Hello,

We rent welding equipment to small pipe and frame shops, and we want our own benchtop welding positioner: a powered turntable that tilts, so that the seam comes to the welder. We would take 400 a year and can pay 1,200 euros each.

It carries 50 kg with the table level and 25 kg with it upright, the work's centre of mass lying up to 100 mm off the table. It turns both ways at 0.5 to 8 rpm, with 45 N m. The welder has both hands at the torch. For repeat work the table should stop by itself after a set angle, within 2 degrees.

The tilt runs from level to upright, with settings no more than 10 degrees apart. One person sets it; if by hand, with 25 kg on and no more than 200 N.

Work 450 mm across must turn on the upright table, and 38 mm tube must pass through its middle. Our 160 mm chucks (DIN 6350) are held from behind by three M10 screws on a 140 mm circle. Up to 250 A of welding current returns through the table to a cable with an M10 eye, and must never reach the bearings or the mains earth.

The machine is bolted to a bench, in a space 550 mm square, with the level table at most 450 mm up. Two people carry it, so 60 kg is the limit. Supply is 230 V, 50 Hz. It needs an emergency stop and a CE mark.

Renters are rough. They will hang all 50 kg on an upright table, and the tilt must hold. They will release it with 25 kg on and let go, and nothing may bend. Spatter and grinding dust get everywhere, and it works whole shifts.

I understand that you machine, fold, weld and paint in house, and have foundries, moulders, forges, gear cutters, platers, spring makers and board assemblers within reach.

Regards

**Design reasoning**

The load that sizes the tilt is the abuse case: 50 kg on an upright table, its centre 100 mm off the face. The face lies 87 mm from the tilt axis, so 490 N x 0.187 m = 92 N m. Every millimetre between axis and face adds to that, so I keep the stack under the table short.

**Holding and dropping the tilt**

The tilting box can hang on one arm or between two side plates. One arm leaves more room for work, but it carries about 0.8 kN of box and work in bending from one side. Two plates take about 0.4 kN each in plain bearings, so I use two. They stand on rails 450 mm long that reach 264 mm behind the axis. The tilted 50 kg sits at 187 mm, 77 mm inside that edge.

The axis is 315 mm up. Behind it the side plates slope down to a low tail. The tightest place for upright work is next to the face, where a radius of 249 mm clears them.

A worm and handwheel would move any load and hold it anywhere. A lever with a sprung pin needs no worm, wheel or housing, and I drew it for its price. Nineteen holes on a 95 mm radius give 0 to 90° in 5° steps. The pin sees 490 x 0.187 / 0.095 = 965 N. Its 5.95 mm tip bends at about 270 MPa at the root and slides and knocks all day, so it is hardened 42CrMo4. The 8 mm cross pin in the lever's hub has 73 MPa of shear. A thin stainless quadrant with matching holes lies over the row, so a pin released between two of them slides on that and not on paint.

The hand is the weak side of this choice: 200 N at 145 mm give 29 N m, which moves 25 kg only if its centre lies within about 30 mm of the face. At 100 mm it takes about 316 N. So a self-locking worm and handwheel that hold 92 N m must replace lever and pin. No load can then be let go, but the price rises.

If someone lets go of the lever as drawn, 25 kg fall through 0.187 m and bring 46 J, plus a share from the box. A rigid stop would take that in a fraction of a millimetre. An arm on the right trunnion therefore lands on two polyurethane buffers, 82 and 108 mm from the axis. I estimate 8.2 kN at 13 mm of squash, still to be tested. That is 780 N m, or 147 MPa of torsion in the 30 mm trunnion, so trunnions, lugs and arm are S355. The lugs widen to 120 mm under the deck to spread the blow. The stops lie 2° beyond the end holes, so the pin always finds them.

The tilt bearings are whole bronze bushes clamped under half-round caps, so the finished box is lowered in from above. The left one locates the box; the right one has 2.5 mm of float for the width errors of two weldments.

**Turning round an open bore**

A gearmotor straight under the table would block the tube. The spindle is therefore hollow and driven from the side. Its bore is 46 mm, and the insulating disc above narrows the way to 43. Two 32012 tapered bearings sit back to back, which spreads their load lines. With the work tilted, the upper one takes at most 490 x 180.5 / 31 = 2.9 kN from the work, little for a 60 mm bearing; the bore sets its size.

The drive is a 24 V, 80 W motor at 1,800 rpm, a 60:1 worm reducer and a 20 to 75 tooth spur pair: 1,800 / 60 / 3.75 = 8 rpm. The torque is 0.42 x 60 x 0.5 x 3.75 x 0.96 = 45 N m, with half lost in the worm. The board limits the armature to 6.1 A, or 60 N m at the table. The reducer has to pass 12.6 N m, or 16.7 at peak, which its supplier must confirm. The worm holds the table at rest, so there is no brake. The motor lies across the rear of the box on a plate hung from four posts. Two posts stand in reamed holes and set the gear centres, so nobody adjusts them.

An encoder of 100 pulses on the motor gives 22,500 per table turn. It serves both the speed control and a preset counter that ends the run. A foot switch runs the table while both hands hold the torch. The mushroom button breaks the armature current and the feed of the run relay.

**Keeping 250 A out**

A steel joint between faceplate and spindle would send the welding current through the rollers. A phenolic disc, three phenolic drive pins and a phenolic cup under each screw separate the two. Current leaves by a slip ring under the faceplate and two copper-graphite brushes, 16 x 32 mm each: 250 A / 10.24 cm² = 24 A/cm². The brushes sit on the deck, outside the box, so their dust stays away from the electrics. The slip ring is 122 mm across. An M10 socket head, 16 mm wide on the chuck's 140 circle, clears it by 1 mm, and 14 mm stay free above the brush holder.

**Making and building it**

At 400 a year I see no case for patterns or moulds. Side plates, deck and lugs are laser-cut plate; rails, tray, front panel and rear cover are cut and folded. Round parts are turned, and the spindle, housing and main gear are C45. Welding pulls things out of line, so journals, housing seat and post pilots are finished after it. Phenolic parts are machined from stock, and the bore's liner is glass-epoxy tube cut to length.

Motor and controls tilt with the table, so only the mains cord, the pedal cable and the welding return flex; the first two hang in a loop. Tray, front panel and drive are wired on the bench and joined by keyed plugs. The earths of cord and supply unit share a screw in the tray, and bonding wires run from a second one to panel and drive plate. Twenty slots in the floor and twenty in the rear cover let heat out without a fan, which would draw grinding dust in.

Spindle and housing go under the deck first, then gear, nut and drive, the insulating apron and shield on top, tray, panel and rear cover. The box drops into the stand, four cap screws close the bearings, and lever, disc with liner, faceplate and brushes follow. Two screws free the brushes to the rear.

**What the brief gets**

- 50 kg level: met. The deck, its weakest section 128 mm wide beside the housing, sees at most 0.4 kN x 155 mm = 62 N m and 29 MPa, and S235 yields at 235.
- 50 kg held upright: to be tested on the worm. The drawn pin and the deck hold: the tip's 270 MPa stand against about 900 for hardened 42CrMo4, and about 21 MPa of twist against 136 for S235. The faceplate's three M6 screws get only 3 N m, to spare their phenolic cups, and must keep the joint closed against 490 x 0.112 = 55 N m. At about 2.5 kN each they do so up to about 125 N m when new; what creep and heat leave of that must be measured.
- 25 kg dropped: missed with the pin. The twist sum above gives the deck 21 x 780 / 92 = 178 MPa, and S235 yields in shear at 136. A full 50 kg falling from level would bend the frame. The worm ends both.
- 200 N to tilt 25 kg: missed beyond about 30 mm off the face.
- Tilt settings: met, 5° apart with the pin and at any angle with the handwheel.
- 8 rpm and 45 N m: missed; the sums give both with no reserve, before seal drag and the worm's real loss. The motor must go up a size, and perhaps the reducer, with the drag measured first. Only 3 mm are free at the motor's end and under 2 mm beside the reducer, so the box must grow wider if either gets longer or larger there. 0.5 rpm means 112.5 rpm at the motor, to be tested.
- Stop within 2°: to be tested. One pulse is 0.016°, and play in the spur gears about 0.15°. The worm's play adds to that, and at 8 rpm 2° pass in 42 ms. If the run-on takes longer, the table must slow down before the preset.
- Work 450 mm across: met, with 498 mm. Tube: met, with 43 mm; with the table level, a tube has 378 mm below the face before it lands on a pad on the stand's front cross member. A longer one goes in with the table upright, and the instructions have it taken out before the table is lowered, since its end would meet bare steel of the stand or the bench. Rough renters will forget that, so a guard that keeps the end off both must still be drawn.
- Chuck: to be tested. Three 12 mm slots take its screws, but without washers, since a 20 mm washer would meet the slip ring, and a key has little height over the deck.
- 250 A: to be tested for heating; the brushes are rated at 125 A each, which leaves no reserve. The return stud is M10.
- Current kept from bearings and earth: to be tested in steel dust. The layout separates them while clean, and every unit gets an insulation test, but dust could bridge the 3 mm between the slip ring and a bare deck or housing, and the 4 mm from brush holder to deck. A phenolic apron, 1.5 mm thick, therefore covers the deck, and a phenolic shield round the housing stands up inside the ring to 2 mm under the faceplate. Dust that gets past the shield can still settle on the disc's 3 mm edge. Through open holes it would also settle round the drive pins, so their holes are blind, and so are the three M8 fixture holes over the disc's edge, with 8 mm of thread. The faceplate's screw heads lie only 0.7 mm under its face, so heat-proof silicone fills their cups, and those in the brush holder too. A long tube would touch spindle and stand, so a liner with a 43.2 mm bore runs from the disc to 5 mm below the floor, and a phenolic pad lies on the cross member under it.
- Space: met, 462 mm wide and 482 mm deep with the box's swing, without pedal and cord. Four 10 mm holes in the rails take the bench bolts. Table height: met, 402 mm.
- Mass: about 51 kg from the parts' volumes, to be weighed.
- Both directions, foot control and 230 V: met.
- Spatter and dust: to be tested; a lip seal guards the spindle bearings, but the tilt bushes have no seals and must get them. Open vent slots would let steel dust at the 230 V parts, so filter mats, 3 mm thick, lie behind them, at some cost in cooling, and are renewed between hires. That takes the front panel and the rear cover off, 20 screws in all, with the mains plug pulled first. The tube's liner runs past the 3 mm gap under the spindle, which would let dust from the bore into the box; only the 1.2 mm round the liner stay open, at the floor.
- Whole shifts: to be tested with the mats and the larger motor fitted; the drawn one already leaves up to 90 W of heat in the box.
- CE mark: to be assessed for machine safety, electrical safety and EMC, with the worm and the larger drive in; the emergency stop is there.
- Price: not costed. The cut and folded steel and the stock gearmotor serve it; the worm and the larger drive raise it.

One more point is open: with the table upright the panel faces up. It reads well there, but it catches spatter, so it needs a hood or a clear flap that leaves the emergency stop free, which isn't in the model yet.

The model that follows lacks the worm with its handwheel, the larger drive in its wider box, the guard for long tubes, the tilt bushes' seals and the panel's hood or flap, and must not be released without them. Still to be worked out are the worm's ratio, its housing and its seat on the trunnion, and the motor's size once the drag is measured. Space and mass must then be worked out again, and the price for the first time, against the 1,200 euros.

design.py (build123d, millimetres) builds the pieces and their assembly, and ends with product, the parts list, where each made piece names the folder of its shop programs. Its other words: bodies: what moves as one, the first standing still; joins: how the copies of a body hold; joints: a tree, each at 0 in the pose drawn; after: joints that move first; holds_by: the pair that keeps a setting, or hand, or load; stops: copies that meet at the end of a range; couples: gears, screws, belts and cables; springs: their two ends; cables: drawn only; order: each copy with the way it comes from, and how far; show: about six seconds of the product at work; carries: the load of its use; yearly: how many are made in a year; spec: the ratings, loads, sizes and flows of such a product; drives: what moves each axis; tools: tool points with their payload; unit: two parts of one bought reducer or screw. Part 1 of 3:

FILE: design.py
"""Benchtop welding positioner for 50 kg: a driven faceplate on a box that is tilted by hand."""

from math import acos, cos, degrees, radians, sin, tan

from build123d import *


# Stand. The origin lies on the bench, under the crossing of the two axes.
AXIS_Z = 315
SIDE_X, SIDE_T, SIDE_EDGE = 154, 15, 3
SIDE_FRONT, SIDE_SHOULDER, SIDE_BACK, SIDE_TAIL = -158, -91, 32, 232
SIDE_KNEE, SIDE_WAIST, SIDE_TAIL_H = -81, -169, 8
RAIL_W, RAIL_H, RAIL_T, RAIL_L, RAIL_Y = 58, 20, 3, 450, 39
ANCHOR_D, ANCHOR_IN = 10, 14
CROSS_L = 2 * SIDE_X - RAIL_W
CROSS_Y = (0, 194)
TUBE_PAD_D, TUBE_PAD_T = 52, 4  # on the front cross member, under the bore: a long pipe lands on it, and not on steel
SIDE_IN, SIDE_OUT = SIDE_X - SIDE_T / 2, SIDE_X + SIDE_T / 2

# Tilt bearings. Seats and journals are finished in line after welding. The left bearing locates the box between the trunnion's
# shoulder and a collar; the right one floats, and takes up what the two weldments differ in width.
BUSH_BORE, BUSH_D, BUSH_FLANGE_D, BUSH_FLANGE_T = 25.05, 30, 34, 2  # bored 25 E6 as in ISO 4379: the bore closes as the cap is tightened
CAP_D, CAP_GAP, CAP_SCREW_Y, CAP_SEAT, CAP_TAP = 60, 0.3, 22.5, 14, 14
TRUNNION_D, JOURNAL_D, TRUNNION_SPIGOT, END_PLAY, FLOAT = 30, 24.95, 24, 0.1, 2.5
TRUNNION_SHOULDER = {"left": SIDE_IN - END_PLAY, "right": SIDE_IN - FLOAT}
TRUNNION_END = {"left": 196, "right": SIDE_OUT + BUSH_FLANGE_T}
COLLAR_X, COLLAR_D, COLLAR_BORE = SIDE_OUT + BUSH_FLANGE_T + END_PLAY, 31, 25.1

# End stops, between the box and the right side plate. An arm on the trunnion meets a block with its nose at the level end, and the
# block's two buffers with its tail at the upright end. The buffers are to catch 25 kg of work that fall from level, but the deck yields in twist
TILT, OVERRUN = 90, 2  # the stops lie beyond the first and the last index hole, so that the pin always finds them
BUFFER_D, BUFFER_L, BUFFER_PLATE, BUFFER_STUD, BUFFER_R = 25, 40, 2, 12, (82, 108)
STOP_T, STOP_W, STOP_R, STOP_X = 15, 26, (25, 122), 133
STOP_HUB_R, STOP_TIP, STOP_GUSSET = 25, 14, 68

# Lever and index. Angles count from straight down toward the front. The pin holds 92 N m, but a hand's 200 N on the lever move 25 kg
# only if they lie within 30 of the face, so a self-locking worm and handwheel must replace lever and pin.
LEVER_ANGLE, INDEX_R, INDEX_STEP, INDEX_HOLE = -10, 95, 5, 6
INDEX_ANGLES = range(LEVER_ANGLE, LEVER_ANGLE + TILT + 1, INDEX_STEP)
QUADRANT_R, QUADRANT_T, QUADRANT_START = (82, 106), 1.5, -15
RIVET_D, RIVET_L, RIVET_DEPTH = 3, 8, 8
RIVETS = [(87, -7.5), (102, -7.5), (87, 32.5), (102, 32.5), (87, 77.5), (102, 72.5)]
HUB_D, HUB_L, HUB_BORE, HUB_X = 40, 35, 25, 170
CROSS_PIN_D, CROSS_PIN_L, CROSS_PIN_X = 8, 45, 187
ARM_T, ARM_W, ARM_END_R, ARM_X = 8, 34, 14, 176
ARM_FACE = ARM_X + ARM_T
HANDLE_R, HANDLE_D, HANDLE_L = 145, 25, 95
SLEEVE_D, SLEEVE_L, SLEEVE_END = 20, 32, 3
HANDLE_HOLE, SLEEVE_HOLE, SPIGOT_PLAY = 12, 16, 0.3
PIN_TIP_X, PIN_TIP_L, PIN_TIP_D, PIN_BODY_L, PIN_L = 156, 8.5, 5.95, 26.5, 74
GUIDE_D, SPRING_ROOM, STEM_D, PIN_PLAY, STROKE = 10, 8, 5, 0.04, 9
KNOB_D, KNOB_T, KNOB_NECK_D, KNOB_NECK, KNOB_PIN_D, KNOB_PIN_L = 35, 9, 18, 7, 2, 16
KNOB_X = ARM_FACE + SLEEVE_L
PIN_HEEL = PIN_TIP_X + PIN_TIP_L + PIN_BODY_L
INDEX_SPRING = dict(wire=0.8, outer=7.5, active_coils=9, free_length=28, fitted_length=KNOB_X - SLEEVE_END - PIN_HEEL)

# Box
SHEET, BEND_R, COVER_HOLE, CLINCH_HOLE = 1.5, 1.5, 3.8, 4.2
TRAY_T, TRAY_R = 3, 3
BOX_X, BOX_FRONT, BOX_BACK, BOX_BOTTOM, COVER_TOP = 117, -103, 138, 123, 350
FLOOR = BOX_BOTTOM + TRAY_T
COVER_H = COVER_TOP - BOX_BOTTOM
DECK_X, DECK_FRONT, DECK_BACK = BOX_X - SHEET, BOX_FRONT + SHEET, BOX_BACK - SHEET
DECK_Z, DECK_T, DECK_EDGE = 341, 10, 1
LUG_W, LUG_GAP, SEAM_Y, SEAM_GAP, TRAY_FRONT = 40, 1, 20, 0.5, -101
LUG_SPAN, LUG_SLOPE = 120, 35  # behind the covers a lug widens into two wings, which lead the end stop's blow into the deck
WELD_PLAY = 0.2  # of a tab or spigot in the notch or hole that locates it for welding
SCREW_Z, EDGE_TAP = DECK_Z + DECK_T / 2, 8
END_SCREWS_X, SIDE_SCREWS_Y, COVER_SCREWS_Y = (-98, 0, 98), (-84, -40), (44, 122)
PANEL_SCREW_Y, PANEL_SCREWS_Z, PANEL_FLANGE, PANEL_FLANGE_Z = -96.5, (138, 237, 336), 15, (127, 340.5)
WALL_TOP, WALL_SCREW_X, WALL_SCREW_Z = 202, 103, 160
RIM_H, RIM_Y, RIM_SCREW_Z, RIM_SCREWS_Y = 22, (-86, 126), 138, (-60, 5, 110)
WINDOW_X, WINDOW_TOP = 97, 195
VENT_W, VENT_L, VENT_PITCH, INLETS, INLET_Y, OUTLETS, OUTLET_Z = 4, 44, 10, 20, -62, (4, 5), 310
FILTER = (200, 50, 3)  # one mat behind the inlets, one behind the outlets
GUARD_D, GUARD_WALL, GUARD_L = 51, 1.5, 133
BADGE, BADGE_AT = (56, 38, 1), (60, 313)

# Front panel: x and z of each device
POWER, DIRECTION, MODE, MAINS_FUSE = (-80, 198), (-44, 198), (-8, 198), (21, 198)
START, STOP, SPEED, MOTOR_FUSE = (-80, 153), (-44, 153), (-8, 153), (21, 153)
MUSHROOM, COUNTER = (70, 253), (73, 176)
BUTTONS = (POWER, DIRECTION, MODE, START, STOP, MUSHROOM)
BUTTON_HOLE, FUSE_HOLE, POT_HOLE, COUNTER_HOLE = 22.5, 12.5, 10.5, 68  # IEC 60947-5-1 and IEC 61554 cut-outs
TICKS, TICK_SWEEP, TICK_R, TICK_L, TICK_W, TICK_DEPTH = 11, 270, 16, 4, 0.6, 0.3
BLOCK_L = 42

# Faceplate
TABLE_ANGLE = -42
PLATE_D, PLATE_T, PLATE_Z, PLATE_BORE = 295, 13, 389, 50
RINGS, RING_DEPTH = (120, 198, 272), 0.5
SLOT_W, SLOT_R = 12, (70, 122)  # M10 screws from behind hold a chuck here: the slots start on the 140 circle of DIN 6350 size 160
HUB_PCD, HUB_SCREW_ANGLE, HUB_HOLE_D, HUB_HOLE_ANGLE, COUNTERBORE = 90, 90, 10, 30, (14, 9)
FIXTURE_PCD, FIXTURE_ANGLE, FIXTURE_DEPTH = 100, 60, (8, 10.5)  # three M8 holes for the user's own fixtures, screwed on from the front; blind, with a flat floor 1.5 thick
PILOT_D, PILOT_H, PILOT_PLAY, PILOT_GAP, RECESS = 56, 3, 0.1, 0.3, 1

# A disc, three pins and a cup under each screw insulate the faceplate from the spindle, so that no welding current finds the bearings,
# the gears or the mains earth. The disc's narrow bore and the liner glued into it keep a pipe off spindle and floor; the pins carry the torque
DISC_T, DISC_BORE = 3, 43
LINER_D, LINER_WALL, LINER_END = 45.6, 1.2, 118
INSULATOR_H, INSULATOR_T, INSULATOR_NECK, INSULATOR_HOLE, INSULATOR_PLAY, INSULATOR_CUP, INSULATOR_BORE = 8, 2, 5, 9, 0.2, 12.2, 6.4
INSULATOR_FLOOR = PLATE_T - COUNTERBORE[1] - RECESS
CUP_WASHER_T = 1.6  # an ISO 7089 washer in each cup bears over the seat; the screws get 3 N m and threadlocker, and heat-proof silicone then fills the cups
DRIVE_PIN_H, DRIVE_PIN_SEAT, DRIVE_PIN_GRIP, DRIVE_PIN_ROOM, SAFETY_T = 8, 8, 0.05, 6, 0.7
FLANGE_Z = PLATE_Z + RECESS - DISC_T

# Spindle on two tapered roller bearings ISO 355 32012, back to back; heights above the bench
BEARING_BORE, BEARING_D, BEARING_W, CUP_W = 60, 95, 23, 17.5
SHOULDER_Z, SHOULDER_D = (333, 341), 86
UPPER_CONE, LOWER_CONE = SHOULDER_Z[1] + BEARING_W, SHOULDER_Z[0] - BEARING_W
SEAL_BORE, SEAL_D, SEAL_W = 70, 100, 10
HOUSING_D, HOUSING_NECK_D, HOUSING_Z, HOUSING_FLANGE_D, HOUSING_FLANGE_T, HOUSING_PCD = 110, 108, (313, 375), 136, 8, 123
FLANGE_D, FLANGE_T, SPINDLE_BORE, TAIL_D, SPINDLE_END = 104, 10, 46, 52, 262
SEAT_D, SLIDE_D, CUP_SEAT_D = 60.015, 59.98, 94.98  # k6 for the upper cone, g6 for the lower one that the nut sets and for the gear, N7
THREAD_Z, NUT_PITCH, NUT_D, NUT_H, TAB_T = (274, 291), 2, 80, 11, 1.5  # DIN 981 KM12 and DIN 5406 MB12
KEY_W, KEY_H, KEY_L, KEY_DEPTH = 8, 5, 18, 3  # DIN 6885-3

# Gear train: 1800 rpm / 60 / 3.75 = 8 rpm; 0.42 N m x 60 x 0.5 x 3.75 x 0.96 = 45 N m
MODULE, GEAR_TEETH, PINION_TEETH, BACKLASH, WORM_RATIO = 2, 75, 20, 0.1, 60
CENTRES, PINION_ANGLE = MODULE * (GEAR_TEETH + PINION_TEETH) / 2, 39
GEAR_Z, GEAR_W, GEAR_HUB_D = 290, 16, 74
PINION_Z, PINION_W, PINION_BORE, PINION_KEY, KEYWAY_R = 288, 20, 14, 5, 0.5
DRIVE_Z, DRIVE_T = 264, 6
DRIVE_X, DRIVE_Y, WING_X, WING_Y, DRIVE_HOLE = 104, (-44, 50), (34, 112), 134, 66
# The posts' pilots are milled with the housing's seat, after welding. Two of them stand in reamed holes of the drive plate, and hold
# the centre distance within 0.08, where the backlash allows 0.27
POST_D, POST_TAP, POST_L = 16, 14, DECK_Z - DRIVE_Z - DRIVE_T
LOCATING_POSTS, OTHER_POSTS = [(-92, -25), (74, 125)], [(-92, 35), (92, -25)]
POSTS = LOCATING_POSTS + OTHER_POSTS
POST_PILOT, POST_PILOT_L, POST_PLAY, POST_HOLE, POST_WASHER_T = 10, 5.5, 0.04, 10.5, 1.5
POST_SPIGOT, POST_SPIGOT_L, POST_SOCKET = 8, 3.5, 4
REDUCER_PILOT, REDUCER_PCD, REDUCER_H, WORM_Y = 55, 65, 56, 30  # size 030 worm reducer
MOTOR_FACE, MOTOR_L, MOTOR_D = 55, 123, 70
ENCODER_D, ENCODER_L = 36, 8  # 100 pulses x 225 = 22500 in a turn of the table, 0.016 degrees each

# Welding current path. It lies behind the spindle, between deck and faceplate: the brushes' dust and heat stay outside the box, and
# they come out to the rear once the cap's two screws are off. 14 stay free under the slots for screw heads
SLIP_D, SLIP_WALL, SLIP_H = 122, 4, 36
APRON_T, CARRIER_T, CARRIER_RIM = 1.5, 2.5, 2
SHIELD_WALL, SHIELD_TOP = 1.5, 388  # stands between the slip ring and the steel of housing and spindle
HOLDER_W, HOLDER_H, HOLDER_Y, HOLDER_GAP, HOLDER_SCREW = 110, 20, (53, 138), 3, (44, 100)
BRUSH_W, BRUSH_H, BRUSH_X, BRUSH_BACK, BRUSH_PLAY = 32, 16, 19, 104, 0.2  # IEC 60136; two carry 250 A at 24 A/cm2
BRUSH_CAP_T, SPRING_SEAT_D, SPRING_SEAT, BRAID_SLOT, TERMINAL_TAP = 12, 14.5, 3, 7, 16
STUD_HOLE, STUD_SLOT, STUD_SLOT_DEPTH = 10.5, 16.2, 6.6  # the slot keeps the head of the ISO 4017 M10 stud from turning
BRAID_LUG_T, BRAID_LUG_ARM, BRAID_LUG_H = 2, 14, 10
HOLDER_Z, BRUSH_UP = DECK_Z + DECK_T + APRON_T + CARRIER_T, (BRUSH_H + BRUSH_PLAY) / 2
BRUSH_SPRING = dict(wire=1.2, outer=14, active_coils=16, free_length=62, fitted_length=HOLDER_Y[1] + SPRING_SEAT - BRUSH_BACK)  # 16 N, 8 N after 12 of wear

# Electrics on the tray
ENTRY_Z, ENTRY_HOLE, GLAND_X, SOCKET_X = 178, 16.5, 36, 85
EARTH_X, PANEL_EARTH, DRIVE_EARTH = (61, -82), (-94, 262), (-70, -32)  # the cord's screw and the bonding screw; y and z on the flange; x and y
LUG_T, LUG_ARM, LUG_BARREL, LOCK_T, M4_NUT = 0.8, 9, 7, 0.8, 3.2
SUPPLY, SUPPLY_AT, SUPPLY_SCREWS = (159, 97, 38), (-29.5, 81.5), (-55, 23)
SUPPLY_STEP, SUPPLY_DECK = 14, 18
COUPLER, COUPLER_AT, COUPLER_SCREW_X, COUPLER_PITCH, COUPLER_ROW, COUPLER_PLUG_H = (52, 28, 14), (-80, 12), 21, 7, 7, 26
BOARD, BOARD_AT, BOARD_HOLES, STANDOFF_L = (56, 120, 1.6), (81, 68), (48, 100), 10
BOARD_Z = BOX_BOTTOM + STANDOFF_L
# Keyed connectors on the board, no two alike. A series: pitch, width and height of the header, and the height with its plug.
VH, XH = (3.96, 8.5, 9, 16.5), (2.5, 5.8, 7, 10)
PIN_HOLE, PLUG_GRIP = {VH: 1.7, XH: 1}, 0.04
CONNECTORS = {"Supply": (VH, 2, (-19, -15), 0), "Armature": (VH, 4, (-10, -53), 0), "Motor": (VH, 3, (11, -53), 0),  # series, poles, place, angle
              "Panel": (XH, 12, (22, 24), 90), "Encoder": (XH, 4, (-22, 34), 90), "Foot": (XH, 2, (4, 42), 0)}

# Pedal: x across, y toward its cable
PEDAL_AT, PEDAL_TURN, PEDAL_HINGE, PEDAL_TRAVEL, PEDAL_SOLE = (299, -177, 0), -3, (-44, 12), 3, 3
TREAD_ARC = ((-71, 27), (-10, 47), (65, 55))
PLUG_AT = (95, 305)

CLEAR = {3: 3.4, 4: 4.5, 6: 6.6}
PITCH = {3: 0.5, 4: 0.7, 6: 1, 8: 1.25}
UP = (Align.CENTER, Align.CENTER, Align.MIN)
DOWN = (Align.CENTER, Align.CENTER, Align.MAX)


def polar(r, angle):
    return r * cos(radians(angle)), r * sin(radians(angle))


def swung(r, angle):
    """A place on a side plate, from the pivot: toward the rear, and up."""
    return polar(r, -90 - angle)


def circle_of(pcd, count, first):
    return [polar(pcd / 2, first + k * 360 / count) for k in range(count)]


def at(origin, z=(0, 0, 1), x=None):
    return Plane(origin, x_dir=x, z_dir=z).location


def outline(*corners, plane=Plane.XY):
    """A closed sketch. A third number at a corner is its chamfer or, if negative, its radius."""
    with BuildSketch(plane) as sketch:
        with BuildLine():
            Polyline(*[c[:2] for c in corners], close=True)
        make_face()
        for u, v, size in (c for c in corners if len(c) == 3):
            corner = sketch.vertices().sort_by_distance((u, v, 0))[0]
            chamfer(corner, size) if size > 0 else fillet(corner, -size)
    return sketch.sketch


def section(*corners):
    """The half section of a round piece, with corners as diameter and z."""
    return outline(*[(d / 2, *rest) for d, *rest in corners], plane=Plane.XZ)


def channel(width, height, t, r, plane):
    """The section of a bent U that stands on its web."""
    half = width / 2
    return outline((-half, height), (-half, 0, -r - t), (half, 0, -r - t), (half, height),
                   (half - t, height), (half - t, t, -r), (t - half, t, -r), (t - half, height), plane=plane)


def blind_hole(d, depth, thread=None):
    """The room of a drilled hole under z = 0; with a thread, depth is the thread's, and the drill goes three pitches on."""
    floor = depth + 3 * PITCH[thread] if thread else depth
    mouth = [(thread, 0), (thread, -depth), (d, -depth)] if thread else [(d, 0)]
    with BuildPart() as hole:
        revolve(section((0, 0), *mouth, (d, -floor), (0, -floor - d / 2 / tan(radians(59)))), Axis.Z)
    return hole.part


def tapped(thread, depth):
    return blind_hole(thread - PITCH[thread], depth, thread)


def teeth(count):
    """Involute teeth of 20 degrees; the first lies on +x."""
    pitch_r = MODULE * count / 2
    base_r, tip_r, root_r = pitch_r * cos(radians(20)), pitch_r + MODULE, pitch_r - 1.25 * MODULE
    involute = lambda r: degrees(tan(acos(base_r / r)) - acos(base_r / r))
    half = lambda r: 90 / count - degrees(BACKLASH / 2 / pitch_r) + involute(pitch_r) - involute(max(r, base_r))
    foot_r = root_r + 0.35 * MODULE
    low_r = max(base_r, foot_r + 0.1)
    radii = [low_r + (tip_r - low_r) * (k / 4) ** 1.5 for k in range(5)]
    root = half(foot_r) + degrees(0.25 * MODULE / root_r)
    with BuildSketch() as sketch:
        with BuildLine():
            for middle in (k * 360 / count for k in range(count)):
                for way in (-1, 1):
                    Spline(*[polar(r, middle + way * half(r)) for r in radii])
                    Polyline(polar(low_r, middle + way * half(low_r)), polar(foot_r, middle + way * half(foot_r)), polar(root_r, middle + way * root))
                ThreePointArc(*[polar(tip_r, middle + way * half(tip_r)) for way in (-1, 0, 1)])
                Line(polar(root_r, middle + root), polar(root_r, middle + 360 / count - root))
        make_face()
    return sketch.sketch


PINION_AT = polar(CENTRES, PINION_ANGLE)
REDUCER_SCREWS = [(PINION_AT[0] + x, PINION_AT[1] + y) for x, y in circle_of(REDUCER_PCD, 4, 45)]
HOUSING_SCREWS = circle_of(HOUSING_PCD, 4, 45)
HUB_SCREWS = circle_of(HUB_PCD, 3, HUB_SCREW_ANGLE)
DRIVE_PINS = circle_of(HUB_PCD, 3, HUB_HOLE_ANGLE)
HOLDER_SCREWS = [(i * HOLDER_SCREW[0], HOLDER_SCREW[1]) for i in (-1, 1)]
COUPLER_SCREWS = [(COUPLER_AT[0] + i * COUPLER_SCREW_X, COUPLER_AT[1]) for i in (-1, 1)]
BOARD_SCREWS = [(BOARD_AT[0] + i * BOARD_HOLES[0] / 2, BOARD_AT[1] + j * BOARD_HOLES[1] / 2) for i in (-1, 1) for j in (-1, 1)]
SUPPLY_HOLES = [(SUPPLY_AT[0] + x, SUPPLY_AT[1]) for x in SUPPLY_SCREWS]
SIDE_COVER_HOLES = [(y, SCREW_Z) for y in SIDE_SCREWS_Y] + [(PANEL_SCREW_Y, z) for z in PANEL_SCREWS_Z] + [(y, RIM_SCREW_Z) for y in RIM_SCREWS_Y[:2]]
# Where each cover screw meets the deck's edge, and the way its head faces
DECK_SCREWS = ([((x, DECK_FRONT), (0, -1, 0)) for x in END_SCREWS_X] + [((x, DECK_BACK), (0, 1, 0)) for x in END_SCREWS_X]
               + [((i * DECK_X, y), (i, 0, 0)) for i in (-1, 1) for y in SIDE_SCREWS_Y + COVER_SCREWS_Y])


# ---------------------------------------------------------------- Stand

def make_foot_rail():
    with BuildPart() as rail:
        extrude(channel(RAIL_W, RAIL_H, RAIL_T, RAIL_T, Plane.YZ), RAIL_L / 2, both=True)
        with GridLocations(RAIL_L - 2 * ANCHOR_IN, 0, 2, 1):
            Hole(ANCHOR_D / 2)
    return rail.part


def make_cross_member():
    with BuildPart() as member:
        extrude(channel(RAIL_W, RAIL_H, RAIL_T, RAIL_T, Plane.YZ), CROSS_L / 2, both=True)
    return member.part


def make_tube_pad():
    with BuildPart() as pad:
        Cylinder(TUBE_PAD_D / 2, TUBE_PAD_T, align=UP)
    return pad.part


def side_outline():
    foot = RAIL_H - AXIS_Z
    return outline((SIDE_FRONT, foot), (SIDE_TAIL, foot), (SIDE_TAIL, foot + SIDE_TAIL_H), (SIDE_BACK, SIDE_WAIST, -8),
                   (SIDE_BACK, 0), (SIDE_SHOULDER, 0, -10), (SIDE_FRONT, SIDE_KNEE, -10))


def side_plate():
    """What both side plates share: the outline, the lower half of the bearing seat and the cap's threads."""
    with BuildPart() as plate:
        extrude(side_outline(), SIDE_T, dir=(0, 0, 1))
        fillet(plate.faces().filter_by(Plane.XY).edges(), SIDE_EDGE)
        Hole(BUSH_D / 2)
        with Locations(*[at((i * CAP_SCREW_Y, 0, SIDE_T / 2), (0, 1, 0)) for i in (-1, 1)]):
            add(tapped(6, CAP_TAP), mode=Mode.SUBTRACT)
    return plate.part


def make_side_plate_left():
    with BuildPart() as plate:
        add(side_plate())
        with Locations(*[swung(INDEX_R, a) for a in INDEX_ANGLES]):
            Hole(INDEX_HOLE / 2)
        with Locations(*[at((*swung(*rivet), 0), (0, 0, -1)) for rivet in RIVETS]):
            add(blind_hole(RIVET_D, RIVET_DEPTH), mode=Mode.SUBTRACT)
    return plate.part


def make_side_plate_right():
    return side_plate()


def make_end_stop():
    """x counts down from the tilt axis, y from the side plate; the buffers stand on z = 0."""
    with BuildPart() as block:
        extrude(outline((STOP_R[0], 0), (STOP_R[1], 0), (STOP_R[1], STOP_W, -3), (STOP_R[0], STOP_W, -3)), STOP_T, dir=(0, 0, -1))
        with Locations(*[(r, SIDE_IN - STOP_X) for r in BUFFER_R]):
            Hole(6 / 2)
    return block.part


def make_bearing_cap():
    with BuildPart() as cap:
        with BuildSketch():
            Circle(CAP_D / 2)
            Circle(BUSH_D / 2, mode=Mode.SUBTRACT)
            split(bisect_by=Plane.ZX.offset(CAP_GAP))
        extrude(amount=SIDE_T)
        with Locations(*[at((i * CAP_SCREW_Y, CAP_D / 2, SIDE_T / 2), (0, 1, 0)) for i in (-1, 1)]):
            CounterBoreHole(CLEAR[6] / 2, 5.5, CAP_D / 2 - CAP_SEAT)
    return cap.part


def make_pivot_bush():
    with BuildPart() as bush:
        revolve(section((BUSH_BORE, -SIDE_T, 0.5), (BUSH_D, -SIDE_T, 0.5), (BUSH_D, 0), (BUSH_FLANGE_D, 0),
                        (BUSH_FLANGE_D, BUSH_FLANGE_T, 0.5), (BUSH_BORE, BUSH_FLANGE_T, 0.5)), Axis.Z)
    return bush.part


def make_quadrant():
    slope = SIDE_SHOULDER + SIDE_EDGE + 1
    with BuildPart() as quadrant:
        with BuildSketch() as band:
            Circle(QUADRANT_R[1])
            Circle(QUADRANT_R[0], mode=Mode.SUBTRACT)
            add(outline((0, -SIDE_EDGE), (slope, -SIDE_EDGE + 3), (slope + SIDE_FRONT - SIDE_SHOULDER, SIDE_KNEE), (-INDEX_R, -2 * INDEX_R),
                        swung(2 * INDEX_R, QUADRANT_START), swung(INDEX_R / 2, QUADRANT_START)), mode=Mode.INTERSECT)
            fillet(band.vertices(), 1.5)
            with Locations(*[swung(INDEX_R, a) for a in INDEX_ANGLES]):
                Circle(INDEX_HOLE / 2 + 0.2, mode=Mode.SUBTRACT)
            with Locations(*[swung(*rivet) for rivet in RIVETS]):
                Circle(RIVET_D / 2 + 0.1, mode=Mode.SUBTRACT)
        extrude(amount=QUADRANT_T)
    return quadrant.part


# ---------------------------------------------------------------- Box frame and covers

def deck_outline():
    return outline((-DECK_X, DECK_FRONT, -2), (DECK_X, DECK_FRONT, -2), (DECK_X, DECK_BACK, -2), (-DECK_X, DECK_BACK, -2))


def make_deck():
    with BuildPart() as deck:
        extrude(deck_outline(), DECK_T)
        chamfer(deck.faces().sort_by(Axis.Z)[-1].edges(), DECK_EDGE)
        Hole(HOUSING_D / 2)
        chamfer(deck.faces().sort_by(Axis.Z)[0].inner_wires().edges(), DECK_EDGE)
        with GridLocations(2 * DECK_X, 0, 2, 1):
            Box(2 * DECK_T, LUG_W + WELD_PLAY, DECK_T, align=UP, mode=Mode.SUBTRACT)  # notches for the lugs
        with Locations(*HOUSING_SCREWS, *HOLDER_SCREWS):
            Hole(6 / 2)
        with Locations(*[at((*place, 0), (0, 0, -1)) for place in POSTS]):
            add(blind_hole(POST_SPIGOT, POST_SOCKET), mode=Mode.SUBTRACT)
        with Locations(*[at((*place, DECK_T / 2), way) for place, way in DECK_SCREWS]):
            add(tapped(3, EDGE_TAP), mode=Mode.SUBTRACT)
    return deck.part


def make_lug():
    """Its tab stands in the deck's notch, and its wings lie under the deck's edge."""
    half, top, foot = LUG_SPAN / 2, DECK_Z - AXIS_Z, polar(LUG_W / 2, LUG_SLOPE - 90)
    wing = [foot, (half, foot[1] + (half - foot[0]) * tan(radians(LUG_SLOPE)), -3), (half, top)]
    with BuildPart() as lug:
        with BuildSketch():
            Circle(LUG_W / 2)
            add(outline(*wing, *[(-y, *rest) for y, *rest in reversed(wing)]))
            Rectangle(LUG_W, DECK_Z + DECK_T - AXIS_Z, align=(Align.CENTER, Align.MIN))
            Circle(TRUNNION_SPIGOT / 2 + WELD_PLAY, mode=Mode.SUBTRACT)
        extrude(amount=DECK_T)
    return lug.part


def trunnion_section(side):
    """z = 0 is the face of the lug."""
    shoulder, end = TRUNNION_SHOULDER[side] - DECK_X, TRUNNION_END[side] - DECK_X
    return section((0, -DECK_T), (TRUNNION_SPIGOT, -DECK_T, 1), (TRUNNION_SPIGOT, 0), (TRUNNION_D, 0), (TRUNNION_D, shoulder, 0.3),
                   (JOURNAL_D, shoulder), (JOURNAL_D, end, 1), (0, end))


def make_trunnion_left():
    with BuildPart() as trunnion:
        revolve(trunnion_section("left"), Axis.Z)
        with Locations(at((0, 0, CROSS_PIN_X - DECK_X), (0, 1, 0))):
            Hole(CROSS_PIN_D / 2)
    return trunnion.part


def make_trunnion_right():
    with BuildPart() as trunnion:
        revolve(trunnion_section("right"), Axis.Z)
    return trunnion.part


def make_thrust_collar():
    length = HUB_X - COLLAR_X
    with BuildPart() as collar:
        revolve(section((COLLAR_BORE, 0, 0.3), (COLLAR_D, 0, 0.3), (COLLAR_D, length, 0.3), (COLLAR_BORE, length, 0.3)), Axis.Z)
    return collar.part


def make_stop_arm():
    """Lies as a side plate does. Nose and tail are each drawn where they meet the stop, and turned back to the level box."""
    reach = BUFFER_L + STOP_T
    nose = [(0, -STOP_R[0]), (-reach, -STOP_R[0], -2), (-reach, STOP_TIP - STOP_R[0], -4), polar(STOP_HUB_R, 125)]
    tail = [(STOP_HUB_R, 0), (STOP_TIP, -STOP_R[1], -4), (0, -STOP_R[1], -2), (0, -STOP_GUSSET)]
    turned = lambda corners, angle: [(*tuple(Vector(c[:2]).rotate(Axis.Z, angle))[:2], *c[2:]) for c in corners]
    with BuildPart() as arm:
        with BuildSketch():
            add(outline(*turned(nose, -OVERRUN), *turned(tail, TILT + OVERRUN)))
            Circle(STOP_HUB_R - 0.5)
            Circle(TRUNNION_D / 2 + WELD_PLAY, mode=Mode.SUBTRACT)
        extrude(amount=STOP_T)
    return arm.part


def make_post():
    """z = 0 is the shoulder for the drive plate."""
    spigot, pilot, top = POST_SPIGOT - WELD_PLAY, POST_PILOT - POST_PLAY, -POST_L - POST_SPIGOT_L
    with BuildPart() as post:
        revolve(section((0, top), (spigot, top, 0.5), (spigot, -POST_L), (POST_D, -POST_L, 1), (POST_D, 0), (pilot, 0),
                        (pilot, POST_PILOT_L, 0.5), (0, POST_PILOT_L)), Axis.Z)
        with Locations((0, 0, POST_PILOT_L)):
            add(tapped(6, POST_TAP), mode=Mode.SUBTRACT)
    return post.part


def make_side_cover():
    """Lies as a side plate does; its notch goes round the lug."""
    notch_r, seam = LUG_W / 2 + LUG_GAP, SEAM_Y - SEAM_GAP
    bottom, top = BOX_BOTTOM - AXIS_Z, COVER_TOP - AXIS_Z
    with BuildPart() as cover:
        with BuildSketch():
            add(outline((TRAY_FRONT, bottom, -1), (seam, bottom, -1), (seam, top), (TRAY_FRONT, top, -1)))
            Circle(notch_r, mode=Mode.SUBTRACT)
            Rectangle(2 * notch_r, LUG_W, align=(Align.CENTER, Align.MIN), mode=Mode.SUBTRACT)
            Rectangle(notch_r, 1.4 * notch_r, align=(Align.MIN, Align.CENTER), mode=Mode.SUBTRACT)
            with Locations(*[(y, z - AXIS_Z) for y, z in SIDE_COVER_HOLES]):
                Circle(COVER_HOLE / 2, mode=Mode.SUBTRACT)
        extrude(amount=SHEET)
    return cover.part


def make_tray():
    """The floor, with a rim on each side and the low rear wall that carries the connectors."""
    wall_h = WALL_TOP - BOX_BOTTOM
    with BuildPart() as tray:
        extrude(channel(2 * DECK_X, RIM_H, TRAY_T, TRAY_R, Plane.XZ.offset(-RIM_Y[0])), RIM_Y[1] - RIM_Y[0], dir=(0, 1, 0))
        extrude(outline((TRAY_FRONT, 0), (DECK_BACK, 0, -TRAY_R - TRAY_T), (DECK_BACK, wall_h), (DECK_BACK - TRAY_T, wall_h),
                        (DECK_BACK - TRAY_T, TRAY_T, -TRAY_R), (TRAY_FRONT, TRAY_T), plane=Plane.YZ), DECK_X - TRAY_T - TRAY_R, both=True)
        with Locations(*[at((0, y, RIM_SCREW_Z - BOX_BOTTOM), (1, 0, 0)) for y in RIM_SCREWS_Y]):
            Hole(3 / 2)
        with BuildSketch():
            Circle(GUARD_D / 2 - GUARD_WALL)
            for places, d in ((COUPLER_SCREWS, 3), (BOARD_SCREWS, CLINCH_HOLE), (SUPPLY_HOLES, COVER_HOLE)):
                with Locations(*places):
                    Circle(d / 2)
            with Locations((0, INLET_Y)), GridLocations(VENT_PITCH, 0, INLETS, 1):
                SlotOverall(VENT_L, VENT_W, rotation=90)
        extrude(amount=TRAY_T, mode=Mode.SUBTRACT)
        with BuildSketch(Plane.XZ.offset(-DECK_BACK)):
            for x, d in ((GLAND_X, ENTRY_HOLE), (SOCKET_X, ENTRY_HOLE), *[(x, CLEAR[4]) for x in EARTH_X]):
                with Locations((x, ENTRY_Z - BOX_BOTTOM)):
                    Circle(d / 2)
            with Locations(*[(i * WALL_SCREW_X, WALL_SCREW_Z - BOX_BOTTOM) for i in (-1, 1)]):
                Circle(3 / 2)
        extrude(amount=TRAY_T, mode=Mode.SUBTRACT)
    return tray.part


def make_rear_cover():
    """Lies on its back: y is up in the machine, and the wings point to +z."""
    with BuildPart() as cover:
        extrude(channel(2 * BOX_X, BOX_BACK - SEAM_Y, SHEET, BEND_R, Plane.XZ), COVER_H, dir=(0, 1, 0))
        with BuildSketch():
            RectangleRounded(2 * WINDOW_X, 2 * (WINDOW_TOP - BOX_BOTTOM), 5)
            with Locations(*[(x, SCREW_Z - BOX_BOTTOM) for x in END_SCREWS_X], *[(i * WALL_SCREW_X, WALL_SCREW_Z - BOX_BOTTOM) for i in (-1, 1)]):
                Circle(COVER_HOLE / 2)
            with Locations((0, OUTLET_Z - BOX_BOTTOM)), GridLocations(VENT_L + 6, VENT_PITCH, *OUTLETS):
                SlotOverall(VENT_L, VENT_W)
        extrude(amount=SHEET, mode=Mode.SUBTRACT)
        wing_holes = [(y, SCREW_Z) for y in COVER_SCREWS_Y] + [(RIM_SCREWS_Y[2], RIM_SCREW_Z)]
        with Locations(*[at((0, z - BOX_BOTTOM, BOX_BACK - y), (1, 0, 0)) for y, z in wing_holes]):
            Hole(COVER_HOLE / 2)
    return cover.part


def on_panel(device):
    return device[0], device[1] - BOX_BOTTOM


def tick_angles():
    return [90 + TICK_SWEEP / 2 - k * TICK_SWEEP / (TICKS - 1) for k in range(TICKS)]


def make_front_panel():
    """Its face is z = 0, and y is up in the machine."""
    low, high = (z - BOX_BOTTOM for z in PANEL_FLANGE_Z)
    with BuildPart() as panel:
        extrude(channel(2 * DECK_X, PANEL_FLANGE, SHEET, BEND_R, Plane((0, low, 0), (1, 0, 0), (0, 1, 0))), high - low, dir=(0, 1, 0))
        Box(2 * (DECK_X - SHEET - BEND_R), COVER_H, SHEET, align=(Align.CENTER, Align.MIN, Align.MAX))
        with BuildSketch():
            for places, d in ((BUTTONS, BUTTON_HOLE), ((MAINS_FUSE, MOTOR_FUSE), FUSE_HOLE), ((SPEED,), POT_HOLE), ([(x, SCREW_Z) for x in END_SCREWS_X], COVER_HOLE)):
                with Locations(*map(on_panel, places)):
                    Circle(d / 2)
            with Locations(on_panel(COUNTER)):
                Rectangle(COUNTER_HOLE, COUNTER_HOLE)
        extrude(amount=-SHEET, mode=Mode.SUBTRACT)
        with BuildSketch():
            with Locations(on_panel(SPEED)), Locations(*[Location(polar(TICK_R, a), a) for a in tick_angles()]):
                Rectangle(TICK_L, TICK_W)
        extrude(amount=-TICK_DEPTH, mode=Mode.SUBTRACT)
        with Locations(*[at((0, z - BOX_BOTTOM, BOX_FRONT - PANEL_SCREW_Y), (1, 0, 0)) for z in PANEL_SCREWS_Z]):
            Hole(CLINCH_HOLE / 2)
        with Locations(at((-DECK_X, PANEL_EARTH[1] - BOX_BOTTOM, BOX_FRONT - PANEL_EARTH[0]), (-1, 0, 0))):
            Hole(4 / 2, SHEET)  # for the earth stud
    return panel.part


def make_badge_plate():
    with BuildPart() as badge:
        with BuildSketch():
            RectangleRounded(*BADGE[:2], 1)
        extrude(amount=BADGE[2])
    return badge.part


def tube(outer, wall, length):
    with BuildPart() as piece:
        Cylinder(outer / 2, length, align=UP)
        Hole(outer / 2 - wall)
    return piece.part


def make_guard_tube():  # carries the spindle's bore on through the floor
    return tube(GUARD_D, GUARD_WALL, GUARD_L)


# ---------------------------------------------------------------- Rotation

def make_faceplate():
    grooves = [corner for d in reversed(RINGS) for corner in ((d + 2 * RING_DEPTH, PLATE_T), (d, PLATE_T - RING_DEPTH), (d - 2 * RING_DEPTH, PLATE_T))]
    seat, pilot = SLIP_D + WELD_PLAY, RECESS + PILOT_H + PILOT_GAP
    with BuildPart() as plate:
        revolve(section((PILOT_D, RECESS, 0.5), (seat, RECESS), (seat, 0), (PLATE_D, 0, 1), (PLATE_D, PLATE_T, 1), *grooves, (PLATE_BORE, PLATE_T, 1),
                        (PLATE_BORE, pilot), (PILOT_D, pilot)), Axis.Z)
        with BuildSketch():
            with PolarLocations(sum(SLOT_R) / 2, 3):
                SlotCenterToCenter(SLOT_R[1] - SLOT_R[0], SLOT_W)
        extrude(amount=PLATE_T, mode=Mode.SUBTRACT)
        with Locations(*[at((*place, RECESS), (0, 0, -1)) for place in DRIVE_PINS]):
            add(blind_hole(HUB_HOLE_D, DRIVE_PIN_ROOM), mode=Mode.SUBTRACT)
        with Locations(*[(x, y, PLATE_T) for x, y in circle_of(FIXTURE_PCD, 3, FIXTURE_ANGLE)]):
            CounterBoreHole((8 - PITCH[8]) / 2, 8 / 2, *FIXTURE_DEPTH)
        with Locations(*[(x, y, PLATE_T) for x, y in HUB_SCREWS]):
            CounterBoreHole(INSULATOR_HOLE / 2, COUNTERBORE[0] / 2, COUNTERBORE[1])
    return plate.part


def make_insulating_disc():
    """z = 0 lies on the spindle's flange."""
    pilot, top, socket = PILOT_D - PILOT_PLAY, DISC_T + PILOT_H, LINER_D + INSULATOR_PLAY
    with BuildPart() as disc:
        revolve(section((socket, -PILOT_H), (pilot, -PILOT_H, 0.5), (pilot, 0), (FLANGE_D, 0), (FLANGE_D, DISC_T), (pilot, DISC_T),
                        (pilot, top, 0.5), (DISC_BORE, top, 1), (DISC_BORE, DISC_T), (socket, DISC_T)), Axis.Z)
        for places, d in ((HUB_SCREWS, INSULATOR_HOLE), (DRIVE_PINS, HUB_HOLE_D)):
            with Locations(*places):
                Hole(d / 2)
    return disc.part


def make_bore_liner():
    """Hangs from the insulating disc, and turns with the table inside spindle and guard tube."""
    return tube(LINER_D, LINER_WALL, FLANGE_Z + DISC_T - LINER_END)


def make_screw_insulator():
    """A cup for an M6 screw and its washers; z = 0 lies on the floor of the counterbore."""
    neck, cup = INSULATOR_HOLE - INSULATOR_PLAY, COUNTERBORE[0] - INSULATOR_PLAY
    with BuildPart() as insulator:
        revolve(section((INSULATOR_BORE, -INSULATOR_NECK), (neck, -INSULATOR_NECK, 0.3), (neck, 0), (cup, 0, 0.3), (cup, INSULATOR_H),
                        (INSULATOR_CUP, INSULATOR_H), (INSULATOR_CUP, INSULATOR_T), (INSULATOR_BORE, INSULATOR_T)), Axis.Z)
    return insulator.part


def make_drive_pin():
    """z = 0 lies on the spindle's flange."""
    shank, head = DRIVE_PIN_SEAT + DRIVE_PIN_GRIP, HUB_HOLE_D - INSULATOR_PLAY
    with BuildPart() as pin:
        revolve(section((0, -DRIVE_PIN_H), (shank, -DRIVE_PIN_H, 0.5), (shank, 0), (head, 0), (head, DRIVE_PIN_H, 1), (0, DRIVE_PIN_H)), Axis.Z)
    return pin.part


def make_spindle():
    """z = 0 is the face of the flange."""
    upper, seat, gear, thread, end = (z - FLANGE_Z for z in (UPPER_CONE, SHOULDER_Z[1], THREAD_Z[1] + 1, THREAD_Z[0], SPINDLE_END))
    key_top, floor = LOWER_CONE - 2 - FLANGE_Z, -PILOT_H - PILOT_GAP
    with BuildPart() as spindle:
        revolve(section((SPINDLE_BORE, end, 0.5), (TAIL_D, end, 1), (TAIL_D, thread), (BEARING_BORE, thread, 1.4), (BEARING_BORE, gear - 1),
                        (SLIDE_D, gear), (SLIDE_D, seat - 1), (SEAT_D, seat), (SEAT_D, upper), (SEAL_BORE, upper, 1), (SEAL_BORE, -FLANGE_T),
                        (FLANGE_D, -FLANGE_T, 0.5), (FLANGE_D, 0, 0.5), (PILOT_D, 0, 0.5), (PILOT_D, floor), (SPINDLE_BORE, floor)), Axis.Z)
        with BuildSketch(Plane.YZ.offset(BEARING_BORE / 2 - KEY_DEPTH)):
            with Locations((0, (key_top + thread - KEY_W) / 2)):
                SlotOverall(key_top - thread + KEY_W, KEY_W, rotation=90)
        extrude(amount=KEY_H, mode=Mode.SUBTRACT)
        for places, d in ((HUB_SCREWS, 6), (DRIVE_PINS, DRIVE_PIN_SEAT)):
            with Locations(*places):
                Hole(d / 2)
    return spindle.part


def make_bearing_housing():
    """z = 0 is the face that lies under the deck."""
    bottom, top, low, high = (z - DECK_Z for z in HOUSING_Z + SHOULDER_Z)
    seat = HOUSING_D - 0.06
    with BuildPart() as housing:
        revolve(section((CUP_SEAT_D, bottom, 1), (HOUSING_D, bottom, 1), (HOUSING_D, -HOUSING_FLANGE_T), (HOUSING_FLANGE_D, -HOUSING_FLANGE_T, 0.5),
                        (HOUSING_FLANGE_D, 0, 0.5), (seat, 0), (seat, DECK_T - 2), (HOUSING_NECK_D, DECK_T), (HOUSING_NECK_D, top, 0.5), (SEAL_D, top, 1),
                        (SEAL_D, top - SEAL_W), (CUP_SEAT_D, top - SEAL_W, 0.5), (CUP_SEAT_D, high), (SHOULDER_D, high), (SHOULDER_D, low), (CUP_SEAT_D, low)), Axis.Z)
        with Locations(*HOUSING_SCREWS):
            Hole(CLEAR[6] / 2)
    return housing.part


GEAR_KEYWAY = BEARING_BORE / 2 - KEY_DEPTH + KEY_H + 0.2
PINION_KEYWAY = PINION_BORE / 2 + 2.3  # DIN 6885-1


def gear_blank():
    top, tip = LOWER_CONE - GEAR_Z, MODULE * (GEAR_TEETH + 2)
    return section((BEARING_BORE, 0, 0.5), (tip, 0), (tip, GEAR_W), (GEAR_HUB_D, GEAR_W), (GEAR_HUB_D, top, 0.5), (BEARING_BORE, top, 0.5))


def pinion_blank():
    tip = MODULE * (PINION_TEETH + 2)
    return section((PINION_BORE, 0, 0.5), (tip, 0, 1), (tip, PINION_W, 1), (PINION_BORE, PINION_W, 0.5))


def make_main_gear():
    with BuildPart() as gear:
        revolve(gear_blank(), Axis.Z)
        extrude(teeth(GEAR_TEETH), 2 * GEAR_W, dir=(0, 0, 1), mode=Mode.INTERSECT)
        Box(GEAR_KEYWAY, KEY_W, 4 * GEAR_W, align=(Align.MIN, Align.CENTER, Align.CENTER), mode=Mode.SUBTRACT)
    return gear.part


def make_pinion():
    with BuildPart() as pinion:
        revolve(pinion_blank(), Axis.Z)
        extrude(teeth(PINION_TEETH), PINION_W, dir=(0, 0, 1), mode=Mode.INTERSECT)
        with BuildSketch():
            RectangleRounded(PINION_KEYWAY, PINION_KEY, KEYWAY_R, align=(Align.MIN, Align.CENTER))
        extrude(amount=PINION_W, mode=Mode.SUBTRACT)
    return pinion.part


def make_drive_plate():
    with BuildPart() as plate:
        extrude(outline((-DRIVE_X, DRIVE_Y[0], -8), (WING_X[1], DRIVE_Y[0], -8), (WING_X[1], WING_Y, -8), (WING_X[0], WING_Y, -8),
                        (WING_X[0], DRIVE_Y[1], -8), (-DRIVE_X, DRIVE_Y[1], -8)), DRIVE_T)
        for places, d in (([(0, 0)], DRIVE_HOLE), ([PINION_AT], REDUCER_PILOT), (REDUCER_SCREWS, CLEAR[6]), (LOCATING_POSTS, POST_PILOT),
                          (OTHER_POSTS, POST_HOLE), ([DRIVE_EARTH], 4)):
            with Locations(*places):
                Hole(d / 2)
    return plate.part


# ---------------------------------------------------------------- Welding current path

def make_slip_ring():
    """Held under the faceplate by six short TIG welds; it also shields the spindle's seal from spatter."""
    bore = SLIP_D - 2 * SLIP_WALL
    with BuildPart() as ring:
        revolve(section((bore, 0, 0.5), (SLIP_D, 0, 0.5), (SLIP_D, SLIP_H, 0.5), (bore, SLIP_H, 0.5)), Axis.Z)
    return ring.part


def make_deck_apron():
    """Covers the deck's steel under slip ring and brushes."""
    with BuildPart() as apron:
        extrude(deck_outline(), APRON_T)
        Hole((HOUSING_NECK_D + WELD_PLAY) / 2)
        with Locations(*HOLDER_SCREWS):
            Hole(CLEAR[6] / 2)
    return apron.part


def make_neck_shield():
    """Stands on the apron, round the housing's neck."""
    return tube(HOUSING_NECK_D + WELD_PLAY + 2 * SHIELD_WALL, SHIELD_WALL, SHIELD_TOP - DECK_Z - DECK_T - APRON_T)


def make_brush_carrier():
    """Insulates holder and cap from the deck, and is the floor of the pockets; y counts from the spindle's axis."""
    half, front, back = HOLDER_W / 2 + CARRIER_RIM, HOLDER_Y[0] - CARRIER_RIM, HOLDER_Y[1] + BRUSH_CAP_T
    with BuildPart() as carrier:
        extrude(outline((-half, front, -3), (half, front, -3), (half, back, -3), (-half, back, -3)), CARRIER_T, dir=(0, 0, 1))
        Hole(SLIP_D / 2 + HOLDER_GAP - 1)
        with Locations(*HOLDER_SCREWS):
            Hole(INSULATOR_HOLE / 2)
    return carrier.part


def make_brush_holder():
    """y counts from the spindle's axis; the two pockets are open at both ends."""
    front, back = HOLDER_Y
    with BuildPart() as holder:
        with Locations((0, (front + back) / 2)):
            Box(HOLDER_W, back - front, HOLDER_H, align=UP)
            with GridLocations(2 * BRUSH_X, 0, 2, 1):
                Box(BRUSH_W + BRUSH_PLAY, back - front, BRUSH_H + BRUSH_PLAY, align=UP, mode=Mode.SUBTRACT)
        Hole(SLIP_D / 2 + HOLDER_GAP, 2 * HOLDER_H)
        with Locations(*[(*place, HOLDER_H) for place in HOLDER_SCREWS]):
            CounterBoreHole(INSULATOR_HOLE / 2, COUNTERBORE[0] / 2, HOLDER_H - INSULATOR_FLOOR)
        with Locations(*[at((x, back, HOLDER_H / 2), (0, 1, 0)) for x, _ in HOLDER_SCREWS]):
            add(tapped(6, TERMINAL_TAP), mode=Mode.SUBTRACT)
    return holder.part


def make_brush_cap():
    """Backs both springs, and carries the return stud and the braids' lugs, metal on metal; z = 0 lies on the holder, and y is up."""
    with BuildPart() as cap:
        Box(HOLDER_W, HOLDER_H, BRUSH_CAP_T, align=(Align.CENTER, Align.MIN, Align.MIN))
        Box(STUD_SLOT, HOLDER_H, STUD_SLOT_DEPTH, align=(Align.CENTER, Align.MIN, Align.MIN), mode=Mode.SUBTRACT)
        with Locations((0, BRUSH_UP)), GridLocations(2 * BRUSH_X, 0, 2, 1):
            Cylinder(SPRING_SEAT_D / 2, SPRING_SEAT, align=UP, mode=Mode.SUBTRACT)
        with BuildSketch():
            with GridLocations(2 * BRUSH_X, 0, 2, 1):
                SlotCenterToCenter(2 * BRUSH_UP, BRAID_SLOT, rotation=90)
            with Locations((0, HOLDER_H / 2)):
                Circle(STUD_HOLE / 2)
                with GridLocations(2 * HOLDER_SCREW[0], 0, 2, 1):
                    Circle(CLEAR[6] / 2)
        extrude(amount=BRUSH_CAP_T, mode=Mode.SUBTRACT)
    return cap.part


def make_brush_spring():
    return tube(BRUSH_SPRING["outer"], BRUSH_SPRING["wire"], BRUSH_SPRING["fitted_length"])


def make_speed_board():
    with BuildPart() as board:
        with BuildSketch():
            Rectangle(*BOARD[:2])
            with GridLocations(*BOARD_HOLES, 2, 2):
                Circle(3.2 / 2, mode=Mode.SUBTRACT)
            for series, poles, *place in CONNECTORS.values():
                with Locations(Location(*place)), GridLocations(series[0], 0, poles, 1):
                    Circle(PIN_HOLE[series] / 2, mode=Mode.SUBTRACT)
        extrude(amount=BOARD[2])
    return board.part


# ---------------------------------------------------------------- Lever and index

def make_lever_hub():
    with BuildPart() as hub:
        revolve(section((HUB_BORE, 0, 1), (HUB_D, 0, 1), (HUB_D, HUB_L, 1.5), (HUB_BORE, HUB_L, 1)), Axis.Z)
        with Locations(at((0, 0, CROSS_PIN_X - HUB_X), (0, 1, 0))):
            Hole(CROSS_PIN_D / 2)
    return hub.part


def make_lever_arm():
    with BuildPart() as arm:
        with BuildSketch():
            add(outline((0, -ARM_W / 2), (HANDLE_R, -ARM_END_R), (HANDLE_R, ARM_END_R), (0, ARM_W / 2)))
            with Locations((HANDLE_R, 0)):
                Circle(ARM_END_R)
            Circle(HUB_D / 2, mode=Mode.SUBTRACT)
        extrude(amount=ARM_T)
        for r, d in ((INDEX_R, SLEEVE_HOLE), (HANDLE_R, HANDLE_HOLE)):
            with Locations((r, 0)):
                Hole(d / 2)
    return arm.part


def spigot(hole):
    """Corners of the stub that stands in the arm."""
    return (hole - SPIGOT_PLAY, -ARM_T, 1), (hole - SPIGOT_PLAY, 0)


def make_handle():
    with BuildPart() as handle:
        revolve(section((0, -ARM_T), *spigot(HANDLE_HOLE), (HANDLE_D, 0, 0.5), (HANDLE_D, HANDLE_L, -3), (0, HANDLE_L)), Axis.Z)
    return handle.part


def make_index_sleeve():
    stop, floor = PIN_HEEL + STROKE - ARM_FACE, SLEEVE_L - SLEEVE_END
    with BuildPart() as sleeve:
        revolve(section((GUIDE_D, -ARM_T, 0.5), *spigot(SLEEVE_HOLE), (SLEEVE_D, 0, 0.3), (SLEEVE_D, SLEEVE_L, 0.5), (STEM_D + 0.2, SLEEVE_L),
                        (STEM_D + 0.2, floor), (SPRING_ROOM, floor), (SPRING_ROOM, stop), (GUIDE_D, stop)), Axis.Z)
    return sleeve.part

def make_index_pin():
    body, stem, heel = GUIDE_D - PIN_PLAY, STEM_D - 0.04, PIN_TIP_L + PIN_BODY_L
    with BuildPart() as pin:
        revolve(section((0, 0), (PIN_TIP_D, 0, 1), (PIN_TIP_D, PIN_TIP_L, -0.5), (body, PIN_TIP_L, 1), (body, heel, 0.3),
                        (stem, heel, -0.5), (stem, PIN_L, 0.5), (0, PIN_L)), Axis.Z)
        with Locations(at((0, 0, KNOB_X + KNOB_NECK / 2 - PIN_TIP_X), (1, 0, 0))):
            Hole(KNOB_PIN_D / 2)
    return pin.part


def make_index_knob():
    top = KNOB_NECK + KNOB_T
    with BuildPart() as knob:
        revolve(section((STEM_D, 0, 0.3), (KNOB_NECK_D, 0, 0.5), (KNOB_NECK_D, KNOB_NECK), (KNOB_D, KNOB_NECK, 1), (KNOB_D, top, 1), (STEM_D, top, 0.3)), Axis.Z)
        with Locations(at((0, 0, KNOB_NECK / 2), (1, 0, 0))):
            Hole(KNOB_PIN_D / 2)
    return knob.part


def make_index_spring():
    return tube(INDEX_SPRING["outer"], INDEX_SPRING["wire"], INDEX_SPRING["fitted_length"])


# ---------------------------------------------------------------- Bought: fasteners

def round_part(*corners):
    with BuildPart() as piece:
        revolve(section(*corners), Axis.Z)
    return piece.part


def socket_screw(d, length, head, key):
    with BuildPart() as screw:
        revolve(section((0, -length), (d, -length, 0.1 * d), (d, 0), *head, (0, head[-1][1])), Axis.Z)
        with BuildSketch(Plane.XY.offset(head[-1][1])):
            RegularPolygon(key / 2, 6, major_radius=False)
        extrude(amount=-0.55 * head[-1][1], mode=Mode.SUBTRACT)
    return screw.part


def make_cap_screw(d, length):
    head_d, key = {4: (7, 3), 6: (10, 5)}[d]
    return socket_screw(d, length, [(head_d, 0), (head_d, d, 0.1 * d)], key)


def make_low_screw(length):
    """DIN 7984 M6."""
    return socket_screw(6, length, [(10, 0), (10, 4, 0.6)], 4)


def make_button_screw(d, length):
    head_d, high, key = 1.9 * d, 0.55 * d, {3: 2, 4: 2.5}[d]
    return socket_screw(d, length, [(head_d, 0), (head_d, 0.2 * high), (0.8 * head_d, 0.7 * high), (0.5 * head_d, high)], key)


def make_nut(d, flats, height):
    with BuildPart() as nut:
        with BuildSketch():
            RegularPolygon(flats / 2, 6, major_radius=False)
            Circle(d / 2, mode=Mode.SUBTRACT)
        extrude(amount=height)
    return nut.part


def make_washer(bore, d, t):
    return tube(d, (d - bore) / 2, t)


def make_dowel(d, length):
    return round_part((0, 0), (d, 0, d / 10), (d, length, d / 10), (0, length))


def make_clinch_nut():
    return round_part((3, -0.9), (CLINCH_HOLE, -0.9), (CLINCH_HOLE, 0), (6.3, 0), (6.3, 1.5), (3, 1.5))


def make_earth_stud():
    return round_part((0, 0), (4, 0), (4, 8, 0.4), (0, 8))


def make_drive_rivet():
    return round_part((0, -RIVET_L), (RIVET_D, -RIVET_L, 0.4), (RIVET_D, 0), (5.2, 0), (5.2, 1.8, -1.5), (0, 1.8))


def make_key(width, height, length):
    """Stands along z, with its underside on x = 0."""
    with BuildPart() as key:
        with BuildSketch(Plane.YZ):
            SlotOverall(length, width, rotation=90)
        extrude(amount=height)
        chamfer(key.faces().sort_by(Axis.X)[-1].edges(), 0.25)
    return key.part


def make_stop_buffer():
    """A waisted body between two steel plates; the stud points to -z."""
    top = BUFFER_L - BUFFER_PLATE
    return round_part((0, -BUFFER_STUD), (6, -BUFFER_STUD, 0.6), (6, 0), (BUFFER_D, 0), (BUFFER_D, BUFFER_PLATE), (BUFFER_D - 1, BUFFER_PLATE + 2),
                      (BUFFER_D - 1, top - 2), (BUFFER_D, top), (BUFFER_D, BUFFER_L), (0, BUFFER_L))


def make_return_stud():
    with BuildPart() as bolt:
        with BuildSketch():
            RegularPolygon(8, 6, major_radius=False)
        extrude(amount=6.4)
        Cylinder(5, 40, align=DOWN)
    return bolt.part


def make_wing_nut():
    with BuildPart() as nut:
        Cone(10, 8, 13, align=UP)
        extrude(outline((-8, 4), (8, 4), (25, 21, -3), (17, 26, -3), (7, 13), (-7, 13), (-17, 26, -3), (-25, 21, -3), plane=Plane.XZ), 2, both=True)
        Hole(5)
    return nut.part


# ---------------------------------------------------------------- Bought: bearings and drive

def make_bearing_cup():
    """z = 0 is the cup's back face."""
    return round_part((BEARING_D, 0, 1), (BEARING_D, CUP_W, 0.5), (90, CUP_W), (80, 0))


def make_bearing_cone():
    """The inner ring with its cage of rollers."""
    return round_part((BEARING_BORE, 0, 0.5), (68, 0), (68, 2), (81.1, 2), (91.1, CUP_W + 2), (76, CUP_W + 3), (76, BEARING_W), (BEARING_BORE, BEARING_W, 1))


def make_lip_seal():
    return round_part((SEAL_D + 0.02, 0, 0.5), (SEAL_D + 0.02, SEAL_W, 0.5), (73, SEAL_W), (SEAL_BORE - 0.02, 4), (SEAL_BORE - 0.02, 3), (76, 1), (78, 7), (94, 7), (94, 0))


def make_lock_nut():
    with BuildPart() as nut:
        revolve(section((BEARING_BORE, 0, 1), (NUT_D, 0, 0.5), (NUT_D, NUT_H, 3), (BEARING_BORE, NUT_H, 1)), Axis.Z)
        with PolarLocations(NUT_D / 2, 4):
            Box(6, 7, NUT_H, align=UP, mode=Mode.SUBTRACT)
    return nut.part
